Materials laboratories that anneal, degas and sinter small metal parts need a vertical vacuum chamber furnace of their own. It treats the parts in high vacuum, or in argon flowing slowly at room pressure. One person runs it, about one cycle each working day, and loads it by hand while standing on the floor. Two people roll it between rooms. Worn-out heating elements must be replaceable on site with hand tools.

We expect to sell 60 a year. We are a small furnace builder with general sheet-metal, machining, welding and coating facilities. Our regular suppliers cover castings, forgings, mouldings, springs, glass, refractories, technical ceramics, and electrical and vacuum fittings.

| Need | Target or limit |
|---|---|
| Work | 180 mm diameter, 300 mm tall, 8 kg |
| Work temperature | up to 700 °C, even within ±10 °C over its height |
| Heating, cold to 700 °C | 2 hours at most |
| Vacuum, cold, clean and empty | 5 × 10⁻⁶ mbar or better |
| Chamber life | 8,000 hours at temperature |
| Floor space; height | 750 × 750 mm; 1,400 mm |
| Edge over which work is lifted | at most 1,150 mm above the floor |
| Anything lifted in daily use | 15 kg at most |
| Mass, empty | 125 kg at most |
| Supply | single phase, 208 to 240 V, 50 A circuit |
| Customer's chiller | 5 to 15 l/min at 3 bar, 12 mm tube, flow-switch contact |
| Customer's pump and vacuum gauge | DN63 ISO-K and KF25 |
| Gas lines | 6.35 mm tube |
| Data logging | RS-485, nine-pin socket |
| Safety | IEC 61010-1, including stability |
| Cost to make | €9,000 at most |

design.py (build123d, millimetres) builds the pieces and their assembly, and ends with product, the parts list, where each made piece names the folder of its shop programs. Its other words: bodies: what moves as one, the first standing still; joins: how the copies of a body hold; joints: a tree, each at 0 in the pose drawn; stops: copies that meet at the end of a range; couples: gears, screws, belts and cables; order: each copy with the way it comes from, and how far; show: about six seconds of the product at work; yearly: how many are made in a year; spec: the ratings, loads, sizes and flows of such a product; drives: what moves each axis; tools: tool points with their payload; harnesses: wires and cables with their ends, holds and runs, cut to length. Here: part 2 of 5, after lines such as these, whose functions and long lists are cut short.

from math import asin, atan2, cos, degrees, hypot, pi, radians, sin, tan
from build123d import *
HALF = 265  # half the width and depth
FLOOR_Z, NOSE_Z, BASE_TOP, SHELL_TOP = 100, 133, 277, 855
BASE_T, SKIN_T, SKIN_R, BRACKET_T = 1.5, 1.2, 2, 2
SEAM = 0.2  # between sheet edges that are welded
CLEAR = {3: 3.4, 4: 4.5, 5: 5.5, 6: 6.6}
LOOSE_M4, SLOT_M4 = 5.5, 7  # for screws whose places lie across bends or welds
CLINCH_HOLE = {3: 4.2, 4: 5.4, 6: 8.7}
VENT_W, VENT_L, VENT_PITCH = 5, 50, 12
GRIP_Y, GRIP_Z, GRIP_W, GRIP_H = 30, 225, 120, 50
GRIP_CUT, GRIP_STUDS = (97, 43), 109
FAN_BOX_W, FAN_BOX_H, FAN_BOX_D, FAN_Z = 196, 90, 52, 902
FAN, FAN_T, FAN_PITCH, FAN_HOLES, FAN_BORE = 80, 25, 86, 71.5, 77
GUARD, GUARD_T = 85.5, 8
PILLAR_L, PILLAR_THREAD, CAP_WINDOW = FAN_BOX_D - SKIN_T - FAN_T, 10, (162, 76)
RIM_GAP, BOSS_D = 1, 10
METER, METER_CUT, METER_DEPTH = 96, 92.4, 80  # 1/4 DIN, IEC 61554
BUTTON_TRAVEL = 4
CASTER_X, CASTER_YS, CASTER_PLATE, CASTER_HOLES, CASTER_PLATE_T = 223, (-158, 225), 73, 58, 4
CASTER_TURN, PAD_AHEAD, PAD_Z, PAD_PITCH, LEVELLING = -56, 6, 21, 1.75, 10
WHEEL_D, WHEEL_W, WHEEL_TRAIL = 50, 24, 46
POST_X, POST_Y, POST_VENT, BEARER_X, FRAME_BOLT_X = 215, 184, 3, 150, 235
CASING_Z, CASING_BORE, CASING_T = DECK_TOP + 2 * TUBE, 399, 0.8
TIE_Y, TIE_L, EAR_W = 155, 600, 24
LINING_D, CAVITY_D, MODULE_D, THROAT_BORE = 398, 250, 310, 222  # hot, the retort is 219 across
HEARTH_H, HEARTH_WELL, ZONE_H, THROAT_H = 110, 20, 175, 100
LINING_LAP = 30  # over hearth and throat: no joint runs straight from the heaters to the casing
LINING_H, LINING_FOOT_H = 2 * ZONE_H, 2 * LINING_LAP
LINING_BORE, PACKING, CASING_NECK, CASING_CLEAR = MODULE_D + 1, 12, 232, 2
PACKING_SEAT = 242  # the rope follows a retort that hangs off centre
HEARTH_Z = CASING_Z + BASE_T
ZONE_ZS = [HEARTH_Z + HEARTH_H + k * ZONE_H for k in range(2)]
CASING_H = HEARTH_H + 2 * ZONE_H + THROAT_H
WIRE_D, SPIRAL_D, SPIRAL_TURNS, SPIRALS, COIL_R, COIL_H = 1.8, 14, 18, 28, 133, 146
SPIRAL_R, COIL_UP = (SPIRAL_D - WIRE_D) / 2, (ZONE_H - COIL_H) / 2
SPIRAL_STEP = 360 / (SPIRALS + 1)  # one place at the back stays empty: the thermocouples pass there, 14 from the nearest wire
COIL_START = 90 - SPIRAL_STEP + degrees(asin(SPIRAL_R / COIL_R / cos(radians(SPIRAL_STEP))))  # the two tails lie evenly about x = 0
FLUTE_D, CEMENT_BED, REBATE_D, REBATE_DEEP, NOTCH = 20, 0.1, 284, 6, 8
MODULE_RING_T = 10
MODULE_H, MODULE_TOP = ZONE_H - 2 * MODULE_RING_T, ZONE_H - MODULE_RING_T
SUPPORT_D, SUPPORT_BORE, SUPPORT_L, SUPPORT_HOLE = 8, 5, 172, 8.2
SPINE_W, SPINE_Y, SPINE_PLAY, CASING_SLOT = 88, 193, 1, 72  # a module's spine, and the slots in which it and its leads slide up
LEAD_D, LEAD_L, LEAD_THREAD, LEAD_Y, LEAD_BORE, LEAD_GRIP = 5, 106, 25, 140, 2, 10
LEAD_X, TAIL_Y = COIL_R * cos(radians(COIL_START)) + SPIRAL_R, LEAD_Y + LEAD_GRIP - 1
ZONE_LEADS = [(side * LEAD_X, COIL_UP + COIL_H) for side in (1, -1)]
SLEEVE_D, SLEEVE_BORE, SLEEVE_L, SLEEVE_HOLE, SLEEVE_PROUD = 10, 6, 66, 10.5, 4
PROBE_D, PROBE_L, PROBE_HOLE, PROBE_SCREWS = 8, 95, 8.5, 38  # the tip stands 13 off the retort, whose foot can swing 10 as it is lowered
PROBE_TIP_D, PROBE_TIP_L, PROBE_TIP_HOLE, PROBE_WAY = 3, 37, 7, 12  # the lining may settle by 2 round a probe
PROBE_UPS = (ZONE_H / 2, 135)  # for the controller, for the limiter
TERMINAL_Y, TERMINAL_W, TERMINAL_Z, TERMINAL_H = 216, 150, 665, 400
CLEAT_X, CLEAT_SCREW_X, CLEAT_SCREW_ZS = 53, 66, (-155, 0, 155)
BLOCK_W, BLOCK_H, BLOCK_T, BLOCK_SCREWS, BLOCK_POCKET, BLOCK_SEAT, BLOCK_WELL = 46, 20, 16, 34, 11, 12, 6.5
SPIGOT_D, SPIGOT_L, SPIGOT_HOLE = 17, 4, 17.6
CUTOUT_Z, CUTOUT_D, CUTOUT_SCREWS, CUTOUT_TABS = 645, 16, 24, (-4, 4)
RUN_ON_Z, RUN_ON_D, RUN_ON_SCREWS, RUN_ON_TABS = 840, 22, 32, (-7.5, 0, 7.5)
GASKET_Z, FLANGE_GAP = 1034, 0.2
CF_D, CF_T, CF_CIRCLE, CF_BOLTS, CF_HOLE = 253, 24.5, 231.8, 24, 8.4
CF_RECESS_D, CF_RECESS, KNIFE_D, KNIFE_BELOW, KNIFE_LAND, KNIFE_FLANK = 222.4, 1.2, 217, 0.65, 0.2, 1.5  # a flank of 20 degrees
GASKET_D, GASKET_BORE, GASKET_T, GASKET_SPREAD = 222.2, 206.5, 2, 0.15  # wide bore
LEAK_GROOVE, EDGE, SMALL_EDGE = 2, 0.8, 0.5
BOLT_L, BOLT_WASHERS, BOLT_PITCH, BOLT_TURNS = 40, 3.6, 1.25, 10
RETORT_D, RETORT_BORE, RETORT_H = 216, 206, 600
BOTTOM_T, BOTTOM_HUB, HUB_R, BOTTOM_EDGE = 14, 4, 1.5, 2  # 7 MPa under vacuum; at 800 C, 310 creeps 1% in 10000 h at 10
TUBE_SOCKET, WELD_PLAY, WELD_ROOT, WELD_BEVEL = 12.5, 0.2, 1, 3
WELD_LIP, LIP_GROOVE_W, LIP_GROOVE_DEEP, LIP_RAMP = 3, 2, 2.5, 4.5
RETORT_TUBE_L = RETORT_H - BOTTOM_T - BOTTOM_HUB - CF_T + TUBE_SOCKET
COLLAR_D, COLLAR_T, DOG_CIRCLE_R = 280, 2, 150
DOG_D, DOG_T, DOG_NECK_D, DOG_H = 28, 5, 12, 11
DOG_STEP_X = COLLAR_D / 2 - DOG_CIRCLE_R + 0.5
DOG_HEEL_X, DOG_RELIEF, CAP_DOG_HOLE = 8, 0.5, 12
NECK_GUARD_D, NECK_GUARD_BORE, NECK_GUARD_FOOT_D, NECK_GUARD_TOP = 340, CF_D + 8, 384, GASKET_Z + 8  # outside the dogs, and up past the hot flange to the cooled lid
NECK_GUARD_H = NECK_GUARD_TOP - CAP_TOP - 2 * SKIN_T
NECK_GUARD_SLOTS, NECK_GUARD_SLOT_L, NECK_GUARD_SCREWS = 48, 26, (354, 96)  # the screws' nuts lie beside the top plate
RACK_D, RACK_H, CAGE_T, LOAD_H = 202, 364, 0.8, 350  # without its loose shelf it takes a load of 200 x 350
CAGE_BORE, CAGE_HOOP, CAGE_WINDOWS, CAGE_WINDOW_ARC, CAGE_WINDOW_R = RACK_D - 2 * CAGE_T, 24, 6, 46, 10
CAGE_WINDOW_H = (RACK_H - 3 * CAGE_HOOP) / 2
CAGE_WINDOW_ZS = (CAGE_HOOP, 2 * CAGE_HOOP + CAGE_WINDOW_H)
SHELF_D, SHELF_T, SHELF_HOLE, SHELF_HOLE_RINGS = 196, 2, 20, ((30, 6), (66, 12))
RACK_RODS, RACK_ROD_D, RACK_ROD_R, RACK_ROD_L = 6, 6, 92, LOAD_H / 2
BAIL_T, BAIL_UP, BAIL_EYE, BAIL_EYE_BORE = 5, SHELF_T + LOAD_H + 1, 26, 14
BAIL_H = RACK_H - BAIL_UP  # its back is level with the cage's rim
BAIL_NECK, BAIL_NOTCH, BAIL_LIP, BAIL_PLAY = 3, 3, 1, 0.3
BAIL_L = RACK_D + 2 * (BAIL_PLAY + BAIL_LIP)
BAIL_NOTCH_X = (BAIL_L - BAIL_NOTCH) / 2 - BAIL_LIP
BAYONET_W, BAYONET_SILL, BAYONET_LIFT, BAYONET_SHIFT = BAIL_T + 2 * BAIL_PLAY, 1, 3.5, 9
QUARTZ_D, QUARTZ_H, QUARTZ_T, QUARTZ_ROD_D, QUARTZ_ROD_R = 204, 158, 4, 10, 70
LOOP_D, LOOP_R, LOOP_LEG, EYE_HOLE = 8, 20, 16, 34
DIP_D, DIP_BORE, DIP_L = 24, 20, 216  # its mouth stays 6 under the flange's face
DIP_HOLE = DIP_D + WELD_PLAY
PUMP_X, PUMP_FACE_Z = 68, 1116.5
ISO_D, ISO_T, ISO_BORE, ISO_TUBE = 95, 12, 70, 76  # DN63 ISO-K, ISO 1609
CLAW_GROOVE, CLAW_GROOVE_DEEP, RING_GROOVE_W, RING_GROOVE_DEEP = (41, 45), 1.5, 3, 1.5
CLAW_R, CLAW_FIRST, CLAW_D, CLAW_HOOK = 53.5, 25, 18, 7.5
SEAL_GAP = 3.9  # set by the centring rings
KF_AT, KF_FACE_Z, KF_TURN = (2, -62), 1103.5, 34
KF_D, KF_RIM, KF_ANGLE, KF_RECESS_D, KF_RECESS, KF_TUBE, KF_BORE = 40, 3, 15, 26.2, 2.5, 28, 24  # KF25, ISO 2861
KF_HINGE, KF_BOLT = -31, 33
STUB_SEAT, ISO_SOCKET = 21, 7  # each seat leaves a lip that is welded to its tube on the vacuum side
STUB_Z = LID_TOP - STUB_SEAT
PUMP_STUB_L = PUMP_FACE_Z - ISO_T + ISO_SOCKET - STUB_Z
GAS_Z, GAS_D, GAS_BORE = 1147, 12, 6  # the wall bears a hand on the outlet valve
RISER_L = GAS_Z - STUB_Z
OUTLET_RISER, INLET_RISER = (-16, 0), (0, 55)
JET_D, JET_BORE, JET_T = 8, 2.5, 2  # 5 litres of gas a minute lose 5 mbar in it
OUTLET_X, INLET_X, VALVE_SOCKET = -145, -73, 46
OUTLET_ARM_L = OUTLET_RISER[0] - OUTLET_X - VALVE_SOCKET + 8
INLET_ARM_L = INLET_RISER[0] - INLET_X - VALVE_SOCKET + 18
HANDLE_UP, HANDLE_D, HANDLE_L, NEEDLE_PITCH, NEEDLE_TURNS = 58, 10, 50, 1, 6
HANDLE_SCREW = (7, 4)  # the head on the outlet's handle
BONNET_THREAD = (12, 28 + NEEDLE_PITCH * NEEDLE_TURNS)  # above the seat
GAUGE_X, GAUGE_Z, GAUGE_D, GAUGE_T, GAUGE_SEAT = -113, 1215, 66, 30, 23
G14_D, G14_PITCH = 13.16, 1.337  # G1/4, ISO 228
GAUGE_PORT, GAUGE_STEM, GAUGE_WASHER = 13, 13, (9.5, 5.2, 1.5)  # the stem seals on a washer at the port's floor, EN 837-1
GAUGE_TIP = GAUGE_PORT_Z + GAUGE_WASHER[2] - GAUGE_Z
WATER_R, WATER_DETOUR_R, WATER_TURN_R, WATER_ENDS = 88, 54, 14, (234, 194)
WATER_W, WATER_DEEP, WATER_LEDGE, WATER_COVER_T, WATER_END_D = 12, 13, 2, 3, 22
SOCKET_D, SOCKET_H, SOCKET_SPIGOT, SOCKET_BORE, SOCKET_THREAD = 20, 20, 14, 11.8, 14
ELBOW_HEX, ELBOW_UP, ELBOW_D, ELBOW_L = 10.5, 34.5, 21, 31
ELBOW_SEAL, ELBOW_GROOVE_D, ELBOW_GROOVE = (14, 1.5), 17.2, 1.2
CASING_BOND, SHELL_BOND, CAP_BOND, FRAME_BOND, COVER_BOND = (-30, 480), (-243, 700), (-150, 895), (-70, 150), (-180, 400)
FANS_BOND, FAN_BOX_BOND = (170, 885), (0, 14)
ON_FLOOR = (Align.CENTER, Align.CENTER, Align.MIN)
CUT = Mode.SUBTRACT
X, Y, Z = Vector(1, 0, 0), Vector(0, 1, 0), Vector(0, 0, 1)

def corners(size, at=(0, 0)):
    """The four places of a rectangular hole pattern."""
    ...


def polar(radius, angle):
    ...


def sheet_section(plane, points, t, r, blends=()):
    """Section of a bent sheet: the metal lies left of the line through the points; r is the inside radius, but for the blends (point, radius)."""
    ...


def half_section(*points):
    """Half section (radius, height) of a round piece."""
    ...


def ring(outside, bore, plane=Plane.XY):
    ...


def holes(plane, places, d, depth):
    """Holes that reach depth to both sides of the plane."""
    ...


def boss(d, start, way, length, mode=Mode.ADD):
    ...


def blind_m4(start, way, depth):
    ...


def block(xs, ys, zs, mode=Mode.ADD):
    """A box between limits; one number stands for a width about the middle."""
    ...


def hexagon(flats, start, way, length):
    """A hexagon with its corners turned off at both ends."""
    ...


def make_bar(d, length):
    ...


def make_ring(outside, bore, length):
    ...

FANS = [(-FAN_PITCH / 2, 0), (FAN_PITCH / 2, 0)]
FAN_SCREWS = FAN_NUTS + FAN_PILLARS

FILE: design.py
def make_fan_box():
    """z = 0 on the cap's side. It comes off with its fans once the four outer screws of the guards are out."""
    end, edge = FAN_BOX_W / 2, FAN_BOX_H / 2
    with BuildPart() as box:
        lengthwise = [(end, 0), (end, FAN_BOX_D), (-end, FAN_BOX_D), (-end, 0)]
        extrude(sheet_section(Plane.XZ, lengthwise, SKIN_T, SKIN_T), edge - 2 * SKIN_T, both=True)
        extrude(sheet_section(Plane.YZ, [(edge, 0), (edge, FAN_BOX_D), (-edge, FAN_BOX_D), (-edge, 0)], SKIN_T, SKIN_T), end - 2 * SKIN_T, both=True)
        for side in (-1, 1):  # past the bends the walls widen to close the corners
            block(FAN_BOX_W, (side * edge, side * (edge - SKIN_T)), (0, FAN_BOX_D - 2.5 * SKIN_T))
            block((side * end, side * (end - SKIN_T)), FAN_BOX_H - 2 * (SKIN_T + SEAM), (0, FAN_BOX_D - 2.5 * SKIN_T))
        holes(Plane.XY.offset(FAN_BOX_D), FANS, FAN_BORE - 3, SKIN_T)
        holes(Plane.XY.offset(FAN_BOX_D), FAN_SCREWS, CLEAR[4], SKIN_T)
        holes(Plane.XZ.offset(edge), [FAN_BOX_BOND], 4, SKIN_T)  # earth stud
    return box.part


def make_fan_pillar():
    """Stands on the cap's side and takes an outer screw of a fan; tapped M4"""
    with BuildPart() as pillar:
        Cylinder(BOSS_D / 2, PILLAR_L, align=ON_FLOOR)
        blind_m4((0, 0, PILLAR_L), -Z, PILLAR_THREAD)
    return pillar.part


# ---------------------------------------------------------------- Hot zone

def rear_holes(places, d, start=0):
    """Holes toward +y from y = start, at these places across and up."""
    with BuildSketch(Plane.XZ.offset(-start)) as pattern:
        with Locations(*places):
            Circle(d / 2)
    extrude(pattern.sketch, HALF, dir=Y, mode=CUT)


TIES = corners((2 * BEARER_X, 2 * TIE_Y))


def casing_end():
    """A disc with an ear for each tie rod."""
    with BuildSketch() as outline:
        Circle(CASING_BORE / 2 + 4)
        for x, y in TIES[:2]:
            SlotCenterToCenter(2 * hypot(x, y), EAR_W, rotation=degrees(atan2(y, x)))
        with Locations(*TIES):
            Circle(CLEAR[6] / 2, mode=CUT)
    return outline.sketch


def make_casing_floor():
    with BuildPart() as floor:
        extrude(casing_end(), BASE_T)
    return floor.part


def make_casing_top():
    with BuildPart() as top:
        extrude(casing_end(), BASE_T)
        Hole(CASING_NECK / 2)
    return top.part


LEADS = [(x, z + up) for z in ZONE_ZS for x, up in ZONE_LEADS]
PROBES = [(0, z + up) for up in PROBE_UPS for z in ZONE_ZS]
BLOCK_PLACES = [(x + k * BLOCK_SCREWS / 2, z) for x, z in LEADS for k in (-1, 1)]
PROBE_PLACES = [(x + k * PROBE_SCREWS / 2, z) for x, z in PROBES for k in (-1, 1)]
THERMOSTAT_PLACES = [(k * screws / 2, z) for screws, z in ((CUTOUT_SCREWS, CUTOUT_Z), (RUN_ON_SCREWS, RUN_ON_Z)) for k in (-1, 1)]
CLEAT_PLACES = [(side * CLEAT_SCREW_X, TERMINAL_Z + z) for side in (1, -1) for z in CLEAT_SCREW_ZS]
CASING_PROBES = [(0, HEARTH_H + up) for up in PROBE_UPS]
CASING_SLOT_Z, CASING_SLOT_R = LEADS[0][1] - SLEEVE_D - HEARTH_Z, 5


def make_casing_wall():
    """The slot at its back is open at the rim: a module's leads go down it."""
    with BuildPart() as wall:
        extrude(ring(CASING_BORE + 2 * CASING_T, CASING_BORE), CASING_H)
        rear_holes(CASING_PROBES, PROBE_HOLE + CASING_CLEAR)
        with BuildSketch(Plane.XZ):
            with Locations((0, CASING_SLOT_Z)):
                RectangleRounded(CASING_SLOT, CASING_H, CASING_SLOT_R, align=(Align.CENTER, Align.MIN))
        extrude(amount=HALF, dir=Y, mode=CUT)
    return wall.part


def make_casing_cleat():
    """An angle that stiffens the casing beside its slot and takes the terminal plate; z = 0 at half its height."""
    toe, face = ((CASING_BORE / 2 + CASING_T) ** 2 - CLEAT_X ** 2) ** 0.5, TERMINAL_Y - BASE_T
    with BuildPart() as cleat:
        extrude(sheet_section(Plane.XY, [(TERMINAL_W / 2, face), (CLEAT_X, face), (CLEAT_X, toe)], BASE_T, BASE_T), TERMINAL_H / 2, both=True)
        holes(Plane.XZ.offset(-face), [(CLEAT_SCREW_X, z) for z in CLEAT_SCREW_ZS], CLINCH_HOLE[4], BASE_T)
    return cleat.part


def make_terminal_plate():
    """Goes on over the lead rods from behind; its slots let it follow the height of the stacked modules. z = 0 at half its height."""
    with BuildPart() as plate:
        with BuildSketch(Plane.XZ.offset(-TERMINAL_Y)):
            RectangleRounded(TERMINAL_W, TERMINAL_H, 4)
            with Locations((0, -TERMINAL_Z)):
                for places, d in ((LEADS, SPIGOT_HOLE), (PROBES, PROBE_HOLE), (BLOCK_PLACES + PROBE_PLACES + THERMOSTAT_PLACES, CLINCH_HOLE[3]), ([CASING_BOND], 4)):
                    with Locations(*places):
                        Circle(d / 2, mode=CUT)
                with Locations(*CLEAT_PLACES):
                    SlotOverall(SLOT_M4, LOOSE_M4, rotation=90, mode=CUT)
        extrude(amount=BASE_T)
    return plate.part


def make_hearth():
    with BuildPart() as hearth:
        Cylinder(LINING_D / 2, HEARTH_H - LINING_LAP, align=ON_FLOOR)
        Cylinder(MODULE_D / 2, HEARTH_H, align=ON_FLOOR)
        with Locations((0, 0, HEARTH_H)):
            Hole(CAVITY_D / 2, HEARTH_WELL)
    return hearth.part


SPIRAL_PLACES, FLUTE_PLACES = ([Vector(polar(radius, COIL_START - k * SPIRAL_STEP)) for k in range(SPIRALS)] for radius in (COIL_R, COIL_R + (SPIRAL_D - FLUTE_D) / 2 + CEMENT_BED))
FLUTES = list(zip(FLUTE_PLACES[::2], FLUTE_PLACES[1::2]))
LINK_SKEW = degrees(asin(2 * SPIRAL_R / (SPIRAL_PLACES[1] - SPIRAL_PLACES[0]).length))
LINK_L = 2 * SPIRAL_R / tan(radians(LINK_SKEW))
LINKS = [((a + b) / 2 + Z * COIL_H * (k % 2), (b - a).normalized().rotate(Axis.Z, -LINK_SKEW * (-1) ** k))  # middle and heading, below and above in turn
         for k, (a, b) in enumerate(zip(SPIRAL_PLACES, SPIRAL_PLACES[1:]))]


def make_heater_module():
    """A fibre cylinder with an open flute for each two spirals and their lower link, so that the coil drops in from above as it is.
    The upper links lie in a rebate over the ribs, and the lead rods in two notches. z = 0 at the zone's foot."""
    with BuildPart() as module:
        with BuildSketch(Plane.XY.offset(MODULE_RING_T)):
            add(ring(MODULE_D, CAVITY_D))
            for a, b in FLUTES:
                SlotCenterPoint((a + b) / 2, b, FLUTE_D, mode=CUT)
        extrude(amount=MODULE_H)
        boss(REBATE_D, (0, 0, MODULE_TOP), -Z, REBATE_DEEP, CUT)
        for x, _ in ZONE_LEADS:
            block((x - NOTCH / 2, x + NOTCH / 2), (0, MODULE_D), (MODULE_TOP - NOTCH, MODULE_TOP), CUT)
        rear_holes([(0, up) for up in PROBE_UPS], PROBE_TIP_HOLE)
    return module.part


def make_module_ring():
    """Closes an end of the module, and holds the ends of the support tubes."""
    with BuildPart() as end:
        extrude(ring(MODULE_D, CAVITY_D), MODULE_RING_T)
        with Locations(*SPIRAL_PLACES):
            Hole(SUPPORT_HOLE / 2)
    return end.part


def make_support_tube():
    """Runs through a spiral from ring to ring: even a broken wire cannot lean toward the retort."""
    return make_ring(SUPPORT_D, SUPPORT_BORE, SUPPORT_L)


def make_module_spine():
    """Cemented to the module's back. It carries the leads, fills the lining's slot, and laps over the joint above. z = 0 at the zone's foot."""
    with BuildPart() as spine:
        with BuildSketch(Plane.XY.offset(LINING_LAP)):
            Rectangle(SPINE_W, SPINE_Y, align=(Align.CENTER, Align.MIN))
            Circle(MODULE_D / 2, mode=CUT)
        extrude(amount=ZONE_H)
        rear_holes(ZONE_LEADS, SLEEVE_HOLE)
        rear_holes([(0, up) for up in PROBE_UPS], PROBE_WAY)
    return spine.part


def make_lining_foot():
    """A closed ring, onto which the slotted lining is cemented."""
    return make_ring(LINING_D, LINING_BORE, LINING_FOOT_H)


def make_backup_lining():
    """Its slot takes the modules' spines."""
    with BuildPart() as lining:
        extrude(ring(LINING_D, LINING_BORE), LINING_H)
        block(SPINE_W + SPINE_PLAY, (0, LINING_D), (0, LINING_H), CUT)
    return lining.part


def make_throat():
    with BuildPart() as throat:
        Cylinder(LINING_D / 2, THROAT_H, align=ON_FLOOR)
        extrude(ring(LINING_D, MODULE_D), LINING_LAP, mode=CUT)
        with Locations((0, 0, THROAT_H)):
            CounterBoreHole(THROAT_BORE / 2, PACKING_SEAT / 2, PACKING)
    return throat.part


def make_neck_packing():
    """Square fibre rope that hugs the retort, so that the fans draw no hot air from the heaters."""
    return make_ring(RETORT_D + 2 * PACKING, RETORT_D, PACKING)


def make_heating_coil():
    """One wire, down and up in turn, with both tails at the top toward +y. Every turn is bedded in cement, and takes up its own growth."""
    room = WIRE_D + 0.1
    with BuildPart() as coil:
        with BuildSketch(Plane.XY.offset(-room / 2)):
            with Locations(*SPIRAL_PLACES):
                Circle(SPIRAL_R + room / 2)
                Circle(SPIRAL_R - room / 2, mode=CUT)
        extrude(amount=COIL_H + room)
        for middle, way in LINKS:
            boss(WIRE_D, middle - way * LINK_L / 2, way, LINK_L)
        for x, end in ((LEAD_X, SPIRAL_PLACES[0]), (-LEAD_X, SPIRAL_PLACES[-1])):
            boss(WIRE_D, (x, TAIL_Y, COIL_H), -Y, TAIL_Y - end.Y)
    return coil.part


def make_lead_rod():
    """Drilled for the coil's end below, threaded M5 at the top."""
    with BuildPart() as lead:
        Cylinder(LEAD_D / 2, LEAD_L, align=ON_FLOOR)
        chamfer(lead.edges().filter_by(GeomType.CIRCLE), SMALL_EDGE)
        boss(LEAD_BORE, (0, 0, 0), Z, LEAD_GRIP, CUT)
    return lead.part


def make_lead_sleeve():
    return make_ring(SLEEVE_D, SLEEVE_BORE, SLEEVE_L)


def make_terminal_block():
    """Clamped between two nuts on the lead rod; the pocket keeps the inner one, and so the rod, from turning.
    Its spigot lines the hole in the earthed plate, and the sleeve stands 8 deep in it: the way from rod to plate is 14 through air."""
    with BuildPart() as terminal:
        with BuildSketch():
            RectangleRounded(BLOCK_W, BLOCK_H, 4)
            Circle(CLEAR[5] / 2, mode=CUT)
        extrude(amount=BLOCK_T)
        boss(SPIGOT_D, (0, 0, 0), -Z, SPIGOT_L)
        boss(SLEEVE_HOLE, (0, 0, -SPIGOT_L), Z, SPIGOT_L + SLEEVE_PROUD, CUT)
        with Locations((0, 0, BLOCK_T)):
            with GridLocations(BLOCK_SCREWS, 0, 2, 1):
                CounterBoreHole(CLEAR[3] / 2, BLOCK_WELL / 2, BLOCK_T - BLOCK_SEAT)
        with BuildSketch():
            RegularPolygon(HEXAGONS[5][0] / 2 + 0.2, 6, major_radius=False)
        extrude(amount=BLOCK_POCKET, mode=CUT)
    return terminal.part


# ---------------------------------------------------------------- Retort, rack, quartz block

def knife_face(bore, way):
    """Half section of a CF flange from its bore over face and rim to its back; the metal lies toward way (1 or -1)."""
    knife, recess, rim = KNIFE_D / 2, CF_RECESS_D / 2, CF_D / 2
    points = [(bore / 2, CF_RECESS), (knife, CF_RECESS), (knife, KNIFE_BELOW), (knife + KNIFE_LAND, KNIFE_BELOW), (knife + KNIFE_LAND + KNIFE_FLANK, CF_RECESS),
              (recess, CF_RECESS), (recess, 0), (rim - EDGE, 0), (rim, EDGE), (rim, CF_T - EDGE), (rim - EDGE, CF_T)]
    return [(r, way * z) for r, z in points]


def lip_groove():
    """Half section of the groove in the flange's bore, from above; its ramp and chamfer let rack and quartz block slide past"""
    bore, root, lip = RETORT_BORE / 2, RETORT_BORE / 2 + LIP_GROOVE_DEEP, TUBE_SOCKET - CF_T + WELD_LIP
    return [(bore, lip + LIP_GROOVE_W + LIP_RAMP), (root, lip + LIP_GROOVE_W), (root, lip), (bore + EDGE, lip), (bore, lip - 2 * EDGE)]


def make_retort_flange():
    """z = 0 on its face; tapped M8. A groove in the bore leaves a thin lip, which is welded to the tube on the vacuum side."""
    socket, seat = (RETORT_D + WELD_PLAY) / 2, TUBE_SOCKET - CF_T
    with BuildPart() as flange:
        revolve(half_section(*knife_face(RETORT_BORE, -1), (socket, -CF_T), (socket, seat), (RETORT_BORE / 2, seat), *reversed(lip_groove())), Axis.Z)
        with PolarLocations(CF_CIRCLE / 2, CF_BOLTS, 180 / CF_BOLTS):
            Hole(8 / 2)
        for side in (-1, 1):  # leak-test grooves
            block((side * (CF_RECESS_D / 2 - 0.5), side * CF_D / 2), LEAK_GROOVE, (-EDGE, 0), CUT)
    return flange.part


def make_retort_tube():
    """Its foot is bevelled for a butt seam that is welded right through"""
    bore, rim = RETORT_BORE / 2, RETORT_D / 2
    with BuildPart() as tube:
        revolve(half_section((bore, 0), (bore + WELD_ROOT, 0), (rim, WELD_BEVEL), (rim, RETORT_TUBE_L), (bore, RETORT_TUBE_L)), Axis.Z)
    return tube.part


def make_retort_bottom():
    """Its hub lifts the seam out of the corner, and leaves no crevice on the vacuum side"""
    bore, rim, top = RETORT_BORE / 2, RETORT_D / 2, BOTTOM_T + BOTTOM_HUB
    with BuildPart() as bottom:
        with BuildSketch(Plane.XZ) as section:
            Polygon((0, 0), (rim - BOTTOM_EDGE, 0), (rim, BOTTOM_EDGE), (rim, top - WELD_BEVEL), (bore + WELD_ROOT, top), (bore, top), (bore, BOTTOM_T), (0, BOTTOM_T), align=None)
            fillet(section.vertices().sort_by_distance((bore, BOTTOM_T))[0], HUB_R)
        revolve(axis=Axis.Z)
    return bottom.part


def make_collar():
    return make_ring(COLLAR_D, RETORT_D + WELD_PLAY, COLLAR_T)


def make_collar_dog():
    """Its heel stands on the cap and its step, toward -x, on the collar; between them it is relieved, so that the bolt (4 N m) loads both."""
    with BuildPart() as dog:
        Cylinder(DOG_D / 2, DOG_T, align=ON_FLOOR)
        chamfer(dog.edges().sort_by(Axis.Z)[-1], EDGE)
        Cylinder(DOG_NECK_D / 2, DOG_H, align=ON_FLOOR)
        Hole(CF_HOLE / 2)
        block((-DOG_D, DOG_STEP_X), DOG_D, (0, COLLAR_T), CUT)
        block((-DOG_D, DOG_HEEL_X), 2 * DOG_D, (0, DOG_RELIEF), CUT)
    return dog.part


def make_neck_guard_foot():
    with BuildPart() as foot:
        extrude(ring(NECK_GUARD_FOOT_D, NECK_GUARD_D), SKIN_T)
        holes(Plane.XY, corners(NECK_GUARD_SCREWS), CLEAR[4], SKIN_T)
    return foot.part


def make_neck_guard_wall():
    """A rolled sheet; its slots let air in to the neck, but no finger"""
    with BuildPart() as wall:
        extrude(ring(NECK_GUARD_D + 2 * SKIN_T, NECK_GUARD_D), NECK_GUARD_H)
        with Locations((0, 0, (NECK_GUARD_H - VENT_L) / 2)):
            with PolarLocations(NECK_GUARD_D / 2, NECK_GUARD_SLOTS):
                Box(10, VENT_W, VENT_L, align=ON_FLOOR, mode=CUT)
    return wall.part


def make_neck_guard_top():
    """Passes over the retort's flange, and lets the warm air out"""
    with BuildPart() as top:
        with BuildSketch():
            Circle(NECK_GUARD_D / 2 + SKIN_T)
            Circle(NECK_GUARD_BORE / 2, mode=CUT)
            with PolarLocations((NECK_GUARD_D + NECK_GUARD_BORE) / 4, NECK_GUARD_SLOTS):
                SlotOverall(NECK_GUARD_SLOT_L, VENT_W, mode=CUT)
        extrude(amount=SKIN_T)
    return top.part


def make_copper_gasket():
    """As the bolts leave it: the knife edges have sunk in, and the copper has spread inward"""
    face, knife, root, bore = GASKET_T / 2, KNIFE_D / 2, FLANGE_GAP / 2 + KNIFE_BELOW, GASKET_BORE / 2 - GASKET_SPREAD
    flank = KNIFE_FLANK * (face - root) / (CF_RECESS - KNIFE_BELOW)
    upper = [(GASKET_D / 2, face), (knife + KNIFE_LAND + flank, face), (knife + KNIFE_LAND, root), (knife, root), (knife, face), (bore, face)]
    with BuildPart() as gasket:
        revolve(half_section(*upper, *[(r, -z) for r, z in reversed(upper)]), Axis.Z)
    return gasket.part


def bayonet_slot():
    """Across and up: the way down from the rim, the passage, and the pocket in whose foot the bail's neck rests and in whose head it lifts."""
    with BuildSketch() as slot:
        for y, z, width, height in ((BAYONET_SHIFT, BAYONET_SILL, BAYONET_W, CAGE_HOOP), (BAYONET_SHIFT / 2, BAYONET_SILL, BAYONET_SHIFT, BAIL_NECK + 2 * BAIL_PLAY),
                                    (0, 0, BAYONET_W, BAIL_NECK + BAYONET_LIFT)):
            with Locations((y, BAIL_UP + z)):
                Rectangle(width, height, align=(Align.CENTER, Align.MIN))
    return slot.sketch


def make_rack_cage():
    """A rolled sheet whose rim, with the bail, carries the quartz block; the windows pass the heat, and two slots take the bail"""
    inner, outer = CAGE_BORE / 2 - CAGE_WINDOW_R, RACK_D / 2 + CAGE_WINDOW_R
    with BuildPart() as window:
        revolve(half_section((inner, 0), (outer, 0), (outer, CAGE_WINDOW_H), (inner, CAGE_WINDOW_H)), Axis.Z, CAGE_WINDOW_ARC)
        fillet(window.edges().filter_by(GeomType.LINE).filter_by(Axis.Z, reverse=True), CAGE_WINDOW_R)
    with BuildPart() as cage:
        extrude(ring(RACK_D, CAGE_BORE), RACK_H)
        with Locations(*[(0, 0, z) for z in CAGE_WINDOW_ZS]):
            with PolarLocations(0, CAGE_WINDOWS, -CAGE_WINDOW_ARC / 2):
                add(window.part, mode=CUT)
        extrude(Plane.YZ * bayonet_slot(), RACK_D, both=True, mode=CUT)
    return cage.part


def bail_blank():
    eye = (0, BAIL_H + BAIL_EYE_BORE / 2)
    with BuildPart() as blank:
        with BuildSketch(Plane.XZ) as outline:
            Rectangle(BAIL_L, BAIL_H, align=(Align.CENTER, Align.MIN))
            with Locations(eye):
                Circle(BAIL_EYE / 2)
            fillet(outline.vertices().sort_by_distance((0, BAIL_H))[:2], BAIL_T / 2)
            with Locations(eye):
                Circle(BAIL_EYE_BORE / 2, mode=CUT)
        extrude(amount=BAIL_T / 2, both=True)
    return blank.part


def make_rack_bail():
    """Goes into the cage's slots over the load, and takes a hook in the middle; its notches keep the cage from spreading.
    It stays in during a run: the quartz block lies on its back while the hot rim grows out from under the foot disc"""
    with BuildPart() as bail:
        add(bail_blank())
        with Locations((-BAIL_NOTCH_X, 0, BAIL_NECK), (BAIL_NOTCH_X, 0, BAIL_NECK)):
            Box(BAIL_NOTCH, BAIL_T, BAIL_H, align=ON_FLOOR, mode=CUT)
    return bail.part


def perforated_disc(d):
    """Its holes pass gas and heat"""
    with BuildSketch() as disc:
        Circle(d / 2)
        for radius, count in SHELF_HOLE_RINGS:
            with PolarLocations(radius, count, 180 / count):
                Circle(SHELF_HOLE / 2, mode=CUT)
    return disc.sketch


def make_rack_floor():
    """It lies on the retort's bottom, which keeps it from sagging when hot"""
    with BuildPart() as floor:
        extrude(perforated_disc(CAGE_BORE - WELD_PLAY), SHELF_T)
    return floor.part


def make_rack_shelf():
    """Stands loose on six rods at its rim, for a second layer of small work"""
    with BuildPart() as shelf:
        extrude(perforated_disc(SHELF_D), SHELF_T)
        with PolarLocations(RACK_ROD_R, RACK_RODS):
            Hole((RACK_ROD_D + WELD_PLAY) / 2)
    return shelf.part


def make_rack_rod():
    return make_bar(RACK_ROD_D, RACK_ROD_L)


def make_quartz_disc():
    """Opaque white quartz, which throws the hot zone's radiation back; rods and dip tube are fused into it"""
    with BuildPart() as disc:
        Cylinder(QUARTZ_D / 2, QUARTZ_T, align=ON_FLOOR)
        with PolarLocations(QUARTZ_ROD_R, 3):
            Hole((QUARTZ_ROD_D + WELD_PLAY) / 2)
        with Locations(INLET_RISER):
            Hole(DIP_HOLE / 2)
    return disc.part


def make_quartz_foot_disc():
    """It also passes the eye of the rack's bail"""
    with BuildPart() as disc:
        add(make_quartz_disc())
        Hole(EYE_HOLE / 2)
    return disc.part


def make_quartz_rod():
    return make_bar(QUARTZ_ROD_D, QUARTZ_H)


def make_dip_tube():
    """Part of the quartz block, and clear of the lid. It leads the jet's gas down onto the work; the gas leaves round the block's rim"""
    return make_ring(DIP_D, DIP_BORE, DIP_L)


def make_quartz_loop():
    with BuildPart() as loop:
        with BuildLine(Plane.XZ) as path:
            Line((LOOP_R, 0), (LOOP_R, LOOP_LEG))
            CenterArc((0, LOOP_LEG), LOOP_R, 0, 180)
            Line((-LOOP_R, LOOP_LEG), (-LOOP_R, 0))
        with BuildSketch(Plane((LOOP_R, 0, 0))):
            Circle(LOOP_D / 2)
        sweep(path=path.line)
    return loop.part


# ---------------------------------------------------------------- Lid and its ports

WATER_PORTS = [polar(WATER_R, angle) for angle in WATER_ENDS]
LID_PORTS = [((PUMP_X, 0), ISO_BORE, ISO_TUBE), (KF_AT, KF_BORE, KF_TUBE), (OUTLET_RISER, GAS_BORE, GAS_D), (INLET_RISER, JET_D + WELD_PLAY, GAS_D)]


def water_way(margin):
    """The cooling groove, widened by margin: round the lid and inside the pump port, from one socket to the other"""
    half = WATER_W / 2 + margin
    with BuildSketch() as way:
        for out, mode in ((half, Mode.ADD), (-half, CUT)):
            with BuildSketch(mode=mode) as kidney:
                Circle(WATER_R + out)
                with Locations((PUMP_X, 0)):
                    Circle(WATER_DETOUR_R - out, mode=CUT)
                fillet(kidney.vertices().group_by(Axis.X)[-1], WATER_TURN_R + out)
        Polygon((0, 0), *[polar(CF_D, angle) for angle in sorted(WATER_ENDS)], align=None, mode=CUT)
        with Locations(*WATER_PORTS):
            Circle(WATER_END_D / 2 + margin)
    return way.sketch


def make_lid():
    """z = 0 on its sealing face."""
    top = Plane.XY.offset(CF_T)
    with BuildPart() as lid:
        revolve(half_section(*knife_face(0, 1), (0, CF_T)), Axis.Z)
        with PolarLocations(CF_CIRCLE / 2, CF_BOLTS, 180 / CF_BOLTS):
            Hole(CF_HOLE / 2)
        for at, bore, tube in LID_PORTS:
            with Locations((*at, CF_T)):
                CounterBoreHole(bore / 2, (tube + WELD_PLAY) / 2, STUB_SEAT)
        extrude(top * water_way(0), WATER_DEEP, dir=-Z, mode=CUT)
        extrude(top * water_way(WATER_LEDGE), WATER_COVER_T, dir=-Z, mode=CUT)
    return lid.part


def make_water_cover():
    with BuildPart() as cover:
        extrude(water_way(WATER_LEDGE - WELD_PLAY / 2), WATER_COVER_T, dir=Z)
        with Locations(*WATER_PORTS):
            Hole((SOCKET_SPIGOT + WELD_PLAY) / 2)
    return cover.part


def make_water_socket():
    """A G1/4 port."""
    with BuildPart() as socket:
        Cylinder(SOCKET_D / 2, SOCKET_H, align=ON_FLOOR)
        boss(SOCKET_SPIGOT, (0, 0, 0), -Z, WATER_COVER_T)
        with Locations((0, 0, SOCKET_H)):
            CounterBoreHole(SOCKET_BORE / 2, G14_D / 2, SOCKET_THREAD)
    return socket.part


def iso_k_rim(way):
    """Half section of an ISO-K flange from its face round to the claw groove in its back."""
    rim, (inner, outer) = ISO_D / 2, CLAW_GROOVE
    a, b = (ISO_T - RING_GROOVE_W) / 2, (ISO_T + RING_GROOVE_W) / 2
    points = [(rim, 0), (rim, a), (rim - RING_GROOVE_DEEP, a), (rim - RING_GROOVE_DEEP, b), (rim, b), (rim, ISO_T),
              (outer, ISO_T), (outer, ISO_T - CLAW_GROOVE_DEEP), (inner, ISO_T - CLAW_GROOVE_DEEP), (inner, ISO_T)]
    return [(r, way * z) for r, z in points]


def make_pump_stub():
    return make_ring(ISO_TUBE, ISO_BORE, PUMP_STUB_L)


def make_pump_flange():
    """z = 0 on its face."""
    bore, socket, seat = ISO_BORE / 2, (ISO_TUBE + WELD_PLAY) / 2, ISO_SOCKET - ISO_T
    with BuildPart() as flange:
        revolve(half_section((bore, 0), *iso_k_rim(-1), (socket, -ISO_T), (socket, seat), (bore, seat)), Axis.Z)
    return flange.part


def kf_back(radius):
    """Thickness of a KF flange at that radius."""
    return KF_RIM + (KF_D / 2 - radius) * tan(radians(KF_ANGLE))


def make_kf_stub():
    """z = 0 on its face."""
    foot, tube, bore, recess = STUB_Z - KF_FACE_Z, KF_TUBE / 2, KF_BORE / 2, KF_RECESS_D / 2
    with BuildPart() as stub:
        revolve(half_section((recess, 0), (KF_D / 2, 0), (KF_D / 2, -KF_RIM), (tube, -kf_back(tube)), (tube, foot), (bore, foot), (bore, -KF_RECESS), (recess, -KF_RECESS)), Axis.Z)
    return stub.part


def make_mitred_tube(length):
    """From the mitre at the origin down -z; its partner leaves toward -x."""
    with BuildPart() as tube:
        extrude(ring(GAS_D, GAS_BORE, Plane.XY.offset(-length)), length + GAS_D)
        split(bisect_by=Plane((0, 0, 0), z_dir=(1, 0, -1)))
    return tube.part


def make_riser():
    return make_mitred_tube(RISER_L)


def make_gas_jet():
    """Lies sunk in the lid under the inlet riser, and blows the gas into the dip tube's mouth; nothing stands out of the lid's face"""
    return make_ring(JET_D, JET_BORE, JET_T)


def make_outlet_arm():
    return make_mitred_tube(OUTLET_ARM_L)


def make_inlet_arm():
    return make_mitred_tube(INLET_ARM_L)


# ---------------------------------------------------------------- Bought: vacuum, gas and water fittings

def make_lid_bolt():
    """M8 x 40 with captive spring and plain washers; z = 0 under the plain washer."""
    with BuildPart() as bolt:
        add(Pos(0, 0, BOLT_WASHERS) * make_hex_bolt(8, BOLT_L))
        Cylinder(16 / 2, 1.6, align=ON_FLOOR)
        Cylinder(12.7 / 2, BOLT_WASHERS, align=ON_FLOOR)
    return bolt.part


def make_pump_blank():
    with BuildPart() as blank:
        revolve(half_section((0, 4.5), (ISO_BORE / 2, 4.5), (ISO_BORE / 2, 0), *iso_k_rim(1), (0, ISO_T)), Axis.Z)
    return blank.part


def make_centring_ring(spigot, web):
    with BuildPart() as centring:
        extrude(ring(spigot, spigot - 2), 4, both=True)
        extrude(ring(web, spigot - 2), SEAL_GAP / 2, both=True)
    return centring.part


def make_o_ring(bore, cord):
    with BuildPart() as seal:
        Torus((bore + cord) / 2, cord / 2)
    return seal.part


CLAW_BACK = SEAL_GAP / 2 + ISO_T


def make_claw():
    """The upper jaw of a double claw; z = 0 at the seal, the flange toward -x."""
    flat, lip = ISO_D / 2 + 0.3 - CLAW_R, (CLAW_GROOVE[0] + 0.5 - CLAW_R, CLAW_GROOVE[1] - 0.7 - CLAW_R)
    with BuildPart() as claw:
        boss(CLAW_D, (0, 0, 0.5), Z, CLAW_BACK + CLAW_HOOK - 0.5)
        block((-CLAW_D, flat), CLAW_D, (0, CLAW_BACK + 0.5), CUT)
        with BuildSketch(Plane.XZ):
            Polygon((0, CLAW_BACK + 0.5), (0, CLAW_BACK + CLAW_HOOK), (lip[1] + 1, CLAW_BACK + CLAW_HOOK), (lip[0], CLAW_BACK + 4),
                    (lip[0], CLAW_BACK - CLAW_GROOVE_DEEP), (lip[1], CLAW_BACK - CLAW_GROOVE_DEEP), (lip[1], CLAW_BACK + 0.5), align=None)
        extrude(amount=6, both=True)
        Hole(10.4 / 2)
    return claw.part


def make_claw_bolt():
    """The lower jaw with its M10 stud."""
    with BuildPart() as claw:
        mirror(make_claw(), Plane.XY)
        boss(11, (0, 0, -0.5), -Z, CLAW_BACK + CLAW_HOOK - 0.5)
        boss(10, (0, 0, -1), Z, 46.5)
        chamfer(claw.edges().sort_by(Axis.Z)[-1], EDGE)
    return claw.part


def make_kf_blank():
    with BuildPart() as blank:
        revolve(half_section((0, KF_RECESS), (KF_RECESS_D / 2, KF_RECESS), (KF_RECESS_D / 2, 0), (KF_D / 2, 0), (KF_D / 2, KF_RIM),
                             (KF_TUBE / 2, kf_back(KF_TUBE / 2)), (0, kf_back(KF_TUBE / 2))), Axis.Z)
    return blank.part

def make_clamp_half(side):
    """Half of the hinged KF25 clamp, toward +y (1) or -y (-1); z = 0 at the seal."""
    inner, root, outer, high = 16, 21.5, 26, 8.5
    groove = [(inner, SEAL_GAP / 2 + kf_back(inner)), (root, SEAL_GAP / 2 + kf_back(root))]
    upper = [(outer, high - 1), (outer - 1, high), (inner, high), *groove]
    with BuildPart() as half:
        revolve(half_section(*upper, *[(r, -z) for r, z in reversed(upper)]), Axis.Z)
        block(4 * outer, (side * 1.5, -side * 2 * outer), 4 * high, CUT)
        block((outer - 3, KF_BOLT + 6), (side * 1.5, side * 8), 14)
        boss(5.4, (KF_BOLT, -10, 0), Y, 20, CUT)
        for z0, z1 in [(-3, 3)] if side > 0 else [(-high, -3.1), (3.1, high)]:
            boss(9, (KF_HINGE, 0, z0), Z, z1 - z0)
            block((KF_HINGE, 3 - outer), (side * 1.5, side * 8), (z0, z1))
        boss(4 + 0.1 * (side > 0), (KF_HINGE, 0, -high), Z, 2 * high, CUT)
    return half.part


def make_wing_nut():
    with BuildPart() as nut:
        Cone(5, 4, 6.5, align=ON_FLOOR)
        with BuildSketch(Plane.XZ):
            Polygon((3, 1.5), (9.5, 6), (12.5, 11.5), (8.5, 13), (3, 6.5), align=None)
            mirror(about=Plane.YZ)
        extrude(amount=1, both=True)
        Hole(5 / 2)
    return nut.part


def valve_bonnet():
    """Bonnet, packing nut and needle chamber along +z, above a seat of 4 at the origin."""
    boss(14, (0, 0, 10), Z, 36)
    hexagon(17, (0, 0, 16), Z, 13)
    hexagon(16, (0, 0, 32), Z, 15)
    boss(8, (0, 0, 0), Z, BONNET_THREAD[1], CUT)
    boss(6.1, (0, 0, 0), Z, HANDLE_UP, CUT)


def tube_end(way):
    """A compression end for 6.35 tube."""
    boss(11, way * 10, way, 20)
    hexagon(14, way * 27, way, 14)
    boss(6.4, way * 41, -way, 26, CUT)


def make_inlet_valve():
    """Straight pattern: gas comes in at -x and leaves under the seat toward +x."""
    with BuildPart() as valve:
        block(38, 20, 20)
        chamfer(valve.edges(), 1.5)
        boss(15, (10, 0, 0), X, 20)
        hexagon(19, (27, 0, 0), X, VALVE_SOCKET - 27)
        tube_end(-X)
        valve_bonnet()
        boss(GAS_D, (VALVE_SOCKET, 0, 0), -X, 18, CUT)
        boss(9, (VALVE_SOCKET, 0, 0), -X, 34, CUT)
        boss(4, (0, 0, 0), -Z, 7, CUT)
        boss(3.6, (0, 0, -4), X, 16, CUT)
        boss(3.6, (0, 0, 2), -X, 18, CUT)
    return valve.part


def make_outlet_valve():
    """Angle pattern with a gauge port toward +x: from the socket at -z, through the seat, out toward -y."""
    gauge = OUTLET_X - GAUGE_X
    with BuildPart() as valve:
        block(24, 24, (gauge - 12, gauge + 14))
        chamfer(valve.edges(), 2)
        block(20, 20, (gauge, 10))
        boss(16, (0, 0, gauge), -Z, VALVE_SOCKET + gauge)
        hexagon(17, (11, 0, gauge), X, GAUGE_SEAT - 11)
        tube_end(-Y)
        valve_bonnet()
        boss(GAS_D + WELD_PLAY / 2, (0, 0, -VALVE_SOCKET), Z, 8, CUT)
        boss(4, (0, 0, 0), -Z, VALVE_SOCKET, CUT)
        boss(3.6, (0, 0, 2), -Y, 18, CUT)
        boss(3, (0, 0, gauge), X, GAUGE_SEAT, CUT)
        boss(G14_D, (GAUGE_SEAT, 0, gauge), -X, GAUGE_PORT, CUT)
    return valve.part


def make_needle():
    """Stem with its T-handle, shut on the seat at z = 0."""
    with BuildPart() as needle:
        revolve(half_section((0, -3), (1, -3), (2.5, 1.5), (2.5, 12), (4, 14), (4, 28), (3, 28), (3, HANDLE_UP), (0, HANDLE_UP)), Axis.Z)
        with BuildPart() as handle:
            boss(HANDLE_D, (-HANDLE_L / 2, 0, HANDLE_UP), X, HANDLE_L)
            chamfer(handle.edges().filter_by(GeomType.CIRCLE), EDGE)
    return needle.part


def make_outlet_needle():
    """With the head of the screw that locks its handle."""
    flats, high = HANDLE_SCREW
    with BuildPart() as needle:
        add(make_needle())
        hexagon(flats, (0, 0, HANDLE_UP), Z, HANDLE_D / 2 + high)
    return needle.part


DIAL_D, DIAL_Z = 57, 7


def make_gauge_case():
    """It looks toward +z; the stem points to -y."""
    face, rim = GAUGE_T / 2, GAUGE_D / 2
    with BuildPart() as case:
        revolve(half_section((0, -face), (rim - 4, -face), (rim - 2, 2 - face), (rim - 2, face - 9), (rim, face - 8), (rim, face - 2), (rim - 2, face),
                             (DIAL_D / 2, face), (DIAL_D / 2, DIAL_Z), (0, DIAL_Z)), Axis.Z)
        block(14, (GAUGE_TIP + GAUGE_STEM, 4 - rim), 14)
        boss(G14_D, (0, GAUGE_TIP, 0), Y, GAUGE_STEM)
        boss(3, (0, GAUGE_TIP, 0), Y, 22, CUT)
        boss(9, (0, rim - 4, -2), Y, 6)  # filling plug
        boss(2.1, (0, 0, DIAL_Z), -Z, 6, CUT)
    return case.part


def make_gauge_dial():
    """270 degrees from -1 to 5 bar."""
    with BuildPart() as dial:
        extrude(ring(DIAL_D, 3), 1)
        with BuildSketch(Plane.XY.offset(1)):
            with PolarLocations(24.5, 31, -45, 270, endpoint=True):
                Rectangle(3, 0.5)
            with PolarLocations(23.5, 7, -45, 270, endpoint=True):
                Rectangle(5, 0.9)
        extrude(amount=-0.3, mode=CUT)
    return dial.part


def make_gauge_pointer():
    with BuildPart() as pointer:
        with BuildSketch(Plane.XY.offset(2.5)):
            Polygon((-22, -0.4), (14, -1.3), (14, 1.3), (-22, 0.4), align=None)
            Circle(2.5)
        extrude(amount=0.6)
        boss(2, (0, 0, -6), Z, 10.9)
    return pointer.part


def make_elbow_stud():
    with BuildPart() as stud:
        hexagon(19, (0, 0, 0), Z, ELBOW_HEX)
        extrude(ring(ELBOW_GROOVE_D, G14_D), ELBOW_GROOVE, mode=CUT)
        boss(G14_D, (0, 0, 0), -Z, 9)
        boss(14, (0, 0, ELBOW_HEX), Z, 8)
        Hole(9 / 2)
    return stud.part


def make_elbow():
    """Push-in for tube 12, with its mouth toward -y."""
    corner = (0, 0, ELBOW_UP)
    with BuildPart() as elbow:
        with BuildLine(Plane.YZ) as path:
            FilletPolyline((0, ELBOW_HEX), (0, ELBOW_UP), (4 - ELBOW_L, ELBOW_UP), radius=ELBOW_D / 2 + 0.5)
        sweep(ring(ELBOW_D, 9, Plane.XY.offset(ELBOW_HEX)), path.line)
        boss(14, (0, 0, ELBOW_HEX), Z, 8, CUT)
        boss(15, Vector(corner) - Y * ELBOW_L, Y, 5)
        boss(19, Vector(corner) - Y * ELBOW_L, Y, 2)
        boss(12.1, Vector(corner) - Y * ELBOW_L, Y, 19, CUT)
    return elbow.part


# ---------------------------------------------------------------- Bought: casters, grips, fans

SWIVEL_Z = FLOOR_Z - CASTER_PLATE_T - 6
STAR_Z, STAR_T, THRUST_Z, HUB_TOP, SPINDLE_TOP, GUIDE_PIN, GUIDE_PIN_L = 45, 9, 58, 71, 91, 5, 44  # inside the body


def make_caster_plate():
    """Casters stand on z = 0."""
    with BuildPart() as plate:
        with BuildSketch(Plane.XY.offset(FLOOR_Z)):
            RectangleRounded(CASTER_PLATE, CASTER_PLATE, 7)
            with GridLocations(CASTER_HOLES, CASTER_HOLES, 2, 2):
                Circle(CLEAR[6] / 2, mode=CUT)
        extrude(amount=-CASTER_PLATE_T)
        extrude(ring(52, 36.1, Plane.XY.offset(SWIVEL_Z)), 6)
        boss(42.4, (0, 0, SWIVEL_Z + 2), Z, 2.2, CUT)  # ball race
    return plate.part


def make_caster_body():
    """The window looks toward +x, the wheel trails at -x."""
    skirt = PAD_Z + 5
    with BuildPart() as body:
        for z, d, ahead in ((skirt, 72, PAD_AHEAD), (73, 68, PAD_AHEAD), (80, 54, 0), (SWIVEL_Z, 52, 0)):
            with BuildSketch(Plane((ahead, 0, z))):
                Circle(d / 2)
        loft(ruled=True)
        with BuildSketch(Plane.XZ) as cheeks:
            Polygon((-15, skirt), (-15, 72), (-WHEEL_TRAIL - 11, 58), (-WHEEL_TRAIL - 11, 16), (-WHEEL_TRAIL + 8, 16), align=None)
            fillet(cheeks.vertices().group_by(Axis.X)[0], 9)
        extrude(amount=WHEEL_W / 2 + 6, both=True)
        boss(WHEEL_D + 4, (-WHEEL_TRAIL, -WHEEL_W / 2 - 0.3, WHEEL_D / 2), Y, WHEEL_W + 0.6, CUT)
        boss(8, (-WHEEL_TRAIL, -WHEEL_W / 2 - 8, WHEEL_D / 2), Y, WHEEL_W + 16)
        boss(56, (PAD_AHEAD, 0, 0), Z, THRUST_Z, CUT)
        with BuildSketch(Plane.YZ.offset(PAD_AHEAD)):
            with Locations((0, 53)):
                RectangleRounded(52, 20, 6)
        extrude(amount=40, mode=CUT)
        boss(36, (0, 0, SWIVEL_Z), Z, 5)
        boss(42, (0, 0, SWIVEL_Z + 2.1), Z, 2)
        boss(28, (PAD_AHEAD, 0, THRUST_Z), Z, HUB_TOP - THRUST_Z)  # bearing of the star wheel
        boss(18.1, (PAD_AHEAD, 0, 0), Z, HUB_TOP + 0.2, CUT)
        boss(21.4, (PAD_AHEAD, 0, HUB_TOP - 3.1), Z, 3.3, CUT)
        boss(12.1, (PAD_AHEAD, 0, 0), Z, SPINDLE_TOP, CUT)
        with Locations((PAD_AHEAD, 0, SPINDLE_TOP - GUIDE_PIN_L)):
            Box(GUIDE_PIN, GUIDE_PIN, GUIDE_PIN_L, align=ON_FLOOR)
    return body.part


def make_caster_wheel():
    with BuildPart() as wheel:
        Cylinder(WHEEL_D / 2, WHEEL_W)
        fillet(wheel.edges().filter_by(GeomType.CIRCLE), 3)
        Hole(8.1 / 2)
    return wheel.part


def make_caster_thumbwheel():
    """The star wheel is an M12 nut. Its collar keeps it in the window, and its shoulder carries the furnace."""
    with BuildPart() as wheel:
        with BuildSketch(Plane.XY.offset(STAR_Z)):
            Circle(22)
            with PolarLocations(23, 12):
                Circle(3.5, mode=CUT)
        extrude(amount=STAR_T)
        boss(24, (0, 0, STAR_Z), Z, THRUST_Z - STAR_Z)
        boss(18, (0, 0, STAR_Z), Z, HUB_TOP - STAR_Z)
        boss(21, (0, 0, HUB_TOP), -Z, 3)
        Hole(12 / 2)
    return wheel.part


def make_caster_spindle():
    """It slides on the body's square pin, which keeps it from turning"""
    with BuildPart() as spindle:
        boss(12, (0, 0, SPINDLE_TOP), -Z, SPINDLE_TOP - PAD_Z - 10)
        block(GUIDE_PIN + 0.1, GUIDE_PIN + 0.1, (SPINDLE_TOP - GUIDE_PIN_L - 1, SPINDLE_TOP), CUT)
    return spindle.part


def make_caster_pad():
    with BuildPart() as pad:
        revolve(half_section((0, 0), (24, 0), (26, 2), (26, 17), (20, 23), (6, 23), (6, 10), (0, 10)), Axis.Z)
    return pad.part


def make_grip():
    """z = 0 on the wall; the fingers hook up behind the wide upper band."""
    with BuildPart() as grip:
        with BuildSketch():
            RectangleRounded(GRIP_W, GRIP_H, 3)
        extrude(amount=2.5)
        chamfer(grip.edges().group_by(Axis.Z)[-1], 1.5)
        with BuildSketch():
            RectangleRounded(GRIP_CUT[0] - 1, GRIP_CUT[1] - 1, 3)
        extrude(amount=-20)
        block(92, 38, (-18, -1), CUT)
        block(92, (-19, 6), (-2, 3), CUT)
        for side in (-1, 1):
            boss(4, (side * GRIP_STUDS / 2, 0, 0), -Z, 8)
    return grip.part


def make_fan_frame():
    """It blows toward +z, where its face lies at z = 0."""
    with BuildPart() as frame:
        with BuildSketch():
            RectangleRounded(FAN, FAN, 4)
            Circle(FAN_BORE / 2, mode=CUT)
            with GridLocations(FAN_HOLES, FAN_HOLES, 2, 2):
                Circle(CLEAR[4] / 2, mode=CUT)
        extrude(amount=-FAN_T)
        with BuildSketch():
            Circle(19)
            Rectangle(FAN - 1, 4)
            Rectangle(4, FAN - 1)
        extrude(amount=-3)
        boss(28, (0, 0, 0), -Z, 17)  # stator
        boss(31, (0, 0, -9), -Z, 8)
    return frame.part


def make_fan_rotor():
    with BuildPart() as rotor:
        with BuildPart(mode=Mode.PRIVATE) as blade:
            with BuildSketch(Plane((17.5, 0, -14), x_dir=Y, z_dir=X)):
                Rectangle(21, 1.2, rotation=45)
            extrude(amount=18.5)
        with PolarLocations(0, 7):
            add(blade.part)
        boss(40, (0, 0, -4), -Z, 20)
        boss(28.1, (0, 0, 0), -Z, 17, CUT)
        boss(31.4, (0, 0, -8.9), -Z, 8.2, CUT)
    return rotor.part


def make_fan_guard():
    with BuildPart() as guard:
        with BuildSketch():
            RectangleRounded(GUARD, GUARD, 2)
            Circle(80 / 2, mode=CUT)
        extrude(amount=GUARD_T)
        with BuildSketch(Plane.XY.offset(GUARD_T)):
            for radius in (35.5, 30, 24.5, 19):
                Circle(radius)
                Circle(radius - 1.5, mode=CUT)
            Circle(13)
            with PolarLocations(26, 8, 22.5):
                Rectangle(30, 2)
        extrude(amount=-2)
        with Locations((0, 0, GUARD_T)):
            with GridLocations(FAN_HOLES, FAN_HOLES, 2, 2):
                CounterSinkHole(CLEAR[4] / 2, 9 / 2, counter_sink_angle=90)
    return guard.part


# ---------------------------------------------------------------- Bought: controls (z = 0 on the panel's face)

BEZEL_T, SCREEN, SCREEN_UP = 11, (86, 62), 12


def make_controller():
    with BuildPart() as case:
        with BuildSketch():
            RectangleRounded(METER, METER, 3)
        extrude(amount=BEZEL_T)
        chamfer(case.edges().group_by(Axis.Z)[-1], 1.5)
        block(91.6, 91.6, (-METER_DEPTH, 0))
        for side in (-1, 1):  # terminal strips
            block((side * 26, side * 42), 86, (-METER_DEPTH - 8, -METER_DEPTH))
        with BuildSketch(Plane.XY.offset(BEZEL_T)):
            with Locations((0, SCREEN_UP)):
                Rectangle(*SCREEN)
        extrude(amount=-1.5, mode=CUT)
        with BuildSketch(Plane.XY.offset(BEZEL_T)):  # keys
            with Locations((0, -37)):
                with GridLocations(20, 0, 4, 1):
                    SlotOverall(14, 9)
            with Locations((-10, -26)):
                with GridLocations(20, 0, 2, 1):
                    SlotOverall(12, 7)
        extrude(amount=1)
    return case.part


def make_controller_screen():
    with BuildPart() as screen:
        with Locations((0, SCREEN_UP, BEZEL_T - 1.5)):
            Box(*SCREEN, 1.5, align=ON_FLOOR)
    return screen.part


def make_controller_clip():
    with BuildPart() as clip:
        with BuildSketch():
            RectangleRounded(100, 100, 3)
            Rectangle(91.6, 91.6, mode=CUT)
        extrude(amount=-12)
    return clip.part


DEVICE_DEPTH = 45


def make_switch_body():
    """Bezel and barrel of a 22 mm button or selector."""
    with BuildPart() as body:
        Cylinder(29 / 2, 9, align=ON_FLOOR)
        chamfer(body.edges().sort_by(Axis.Z)[-1], 1)
        boss(22, (0, 0, 0), -Z, DEVICE_DEPTH)
        boss(25.2, (0, 0, 2), Z, 8, CUT)
        boss(10.1, (0, 0, 2), -Z, 14, CUT)
        boss(14.4, (0, 0, -10), -Z, 2 + BUTTON_TRAVEL, CUT)
    return body.part


def make_button_cap():
    with BuildPart() as cap:
        boss(25, (0, 0, 2 + BUTTON_TRAVEL), Z, 7)
        fillet(cap.edges().sort_by(Axis.Z)[-1], 1.5)
        boss(10, (0, 0, -10), Z, 18)
        boss(14, (0, 0, -10), -Z, 2)
    return cap.part
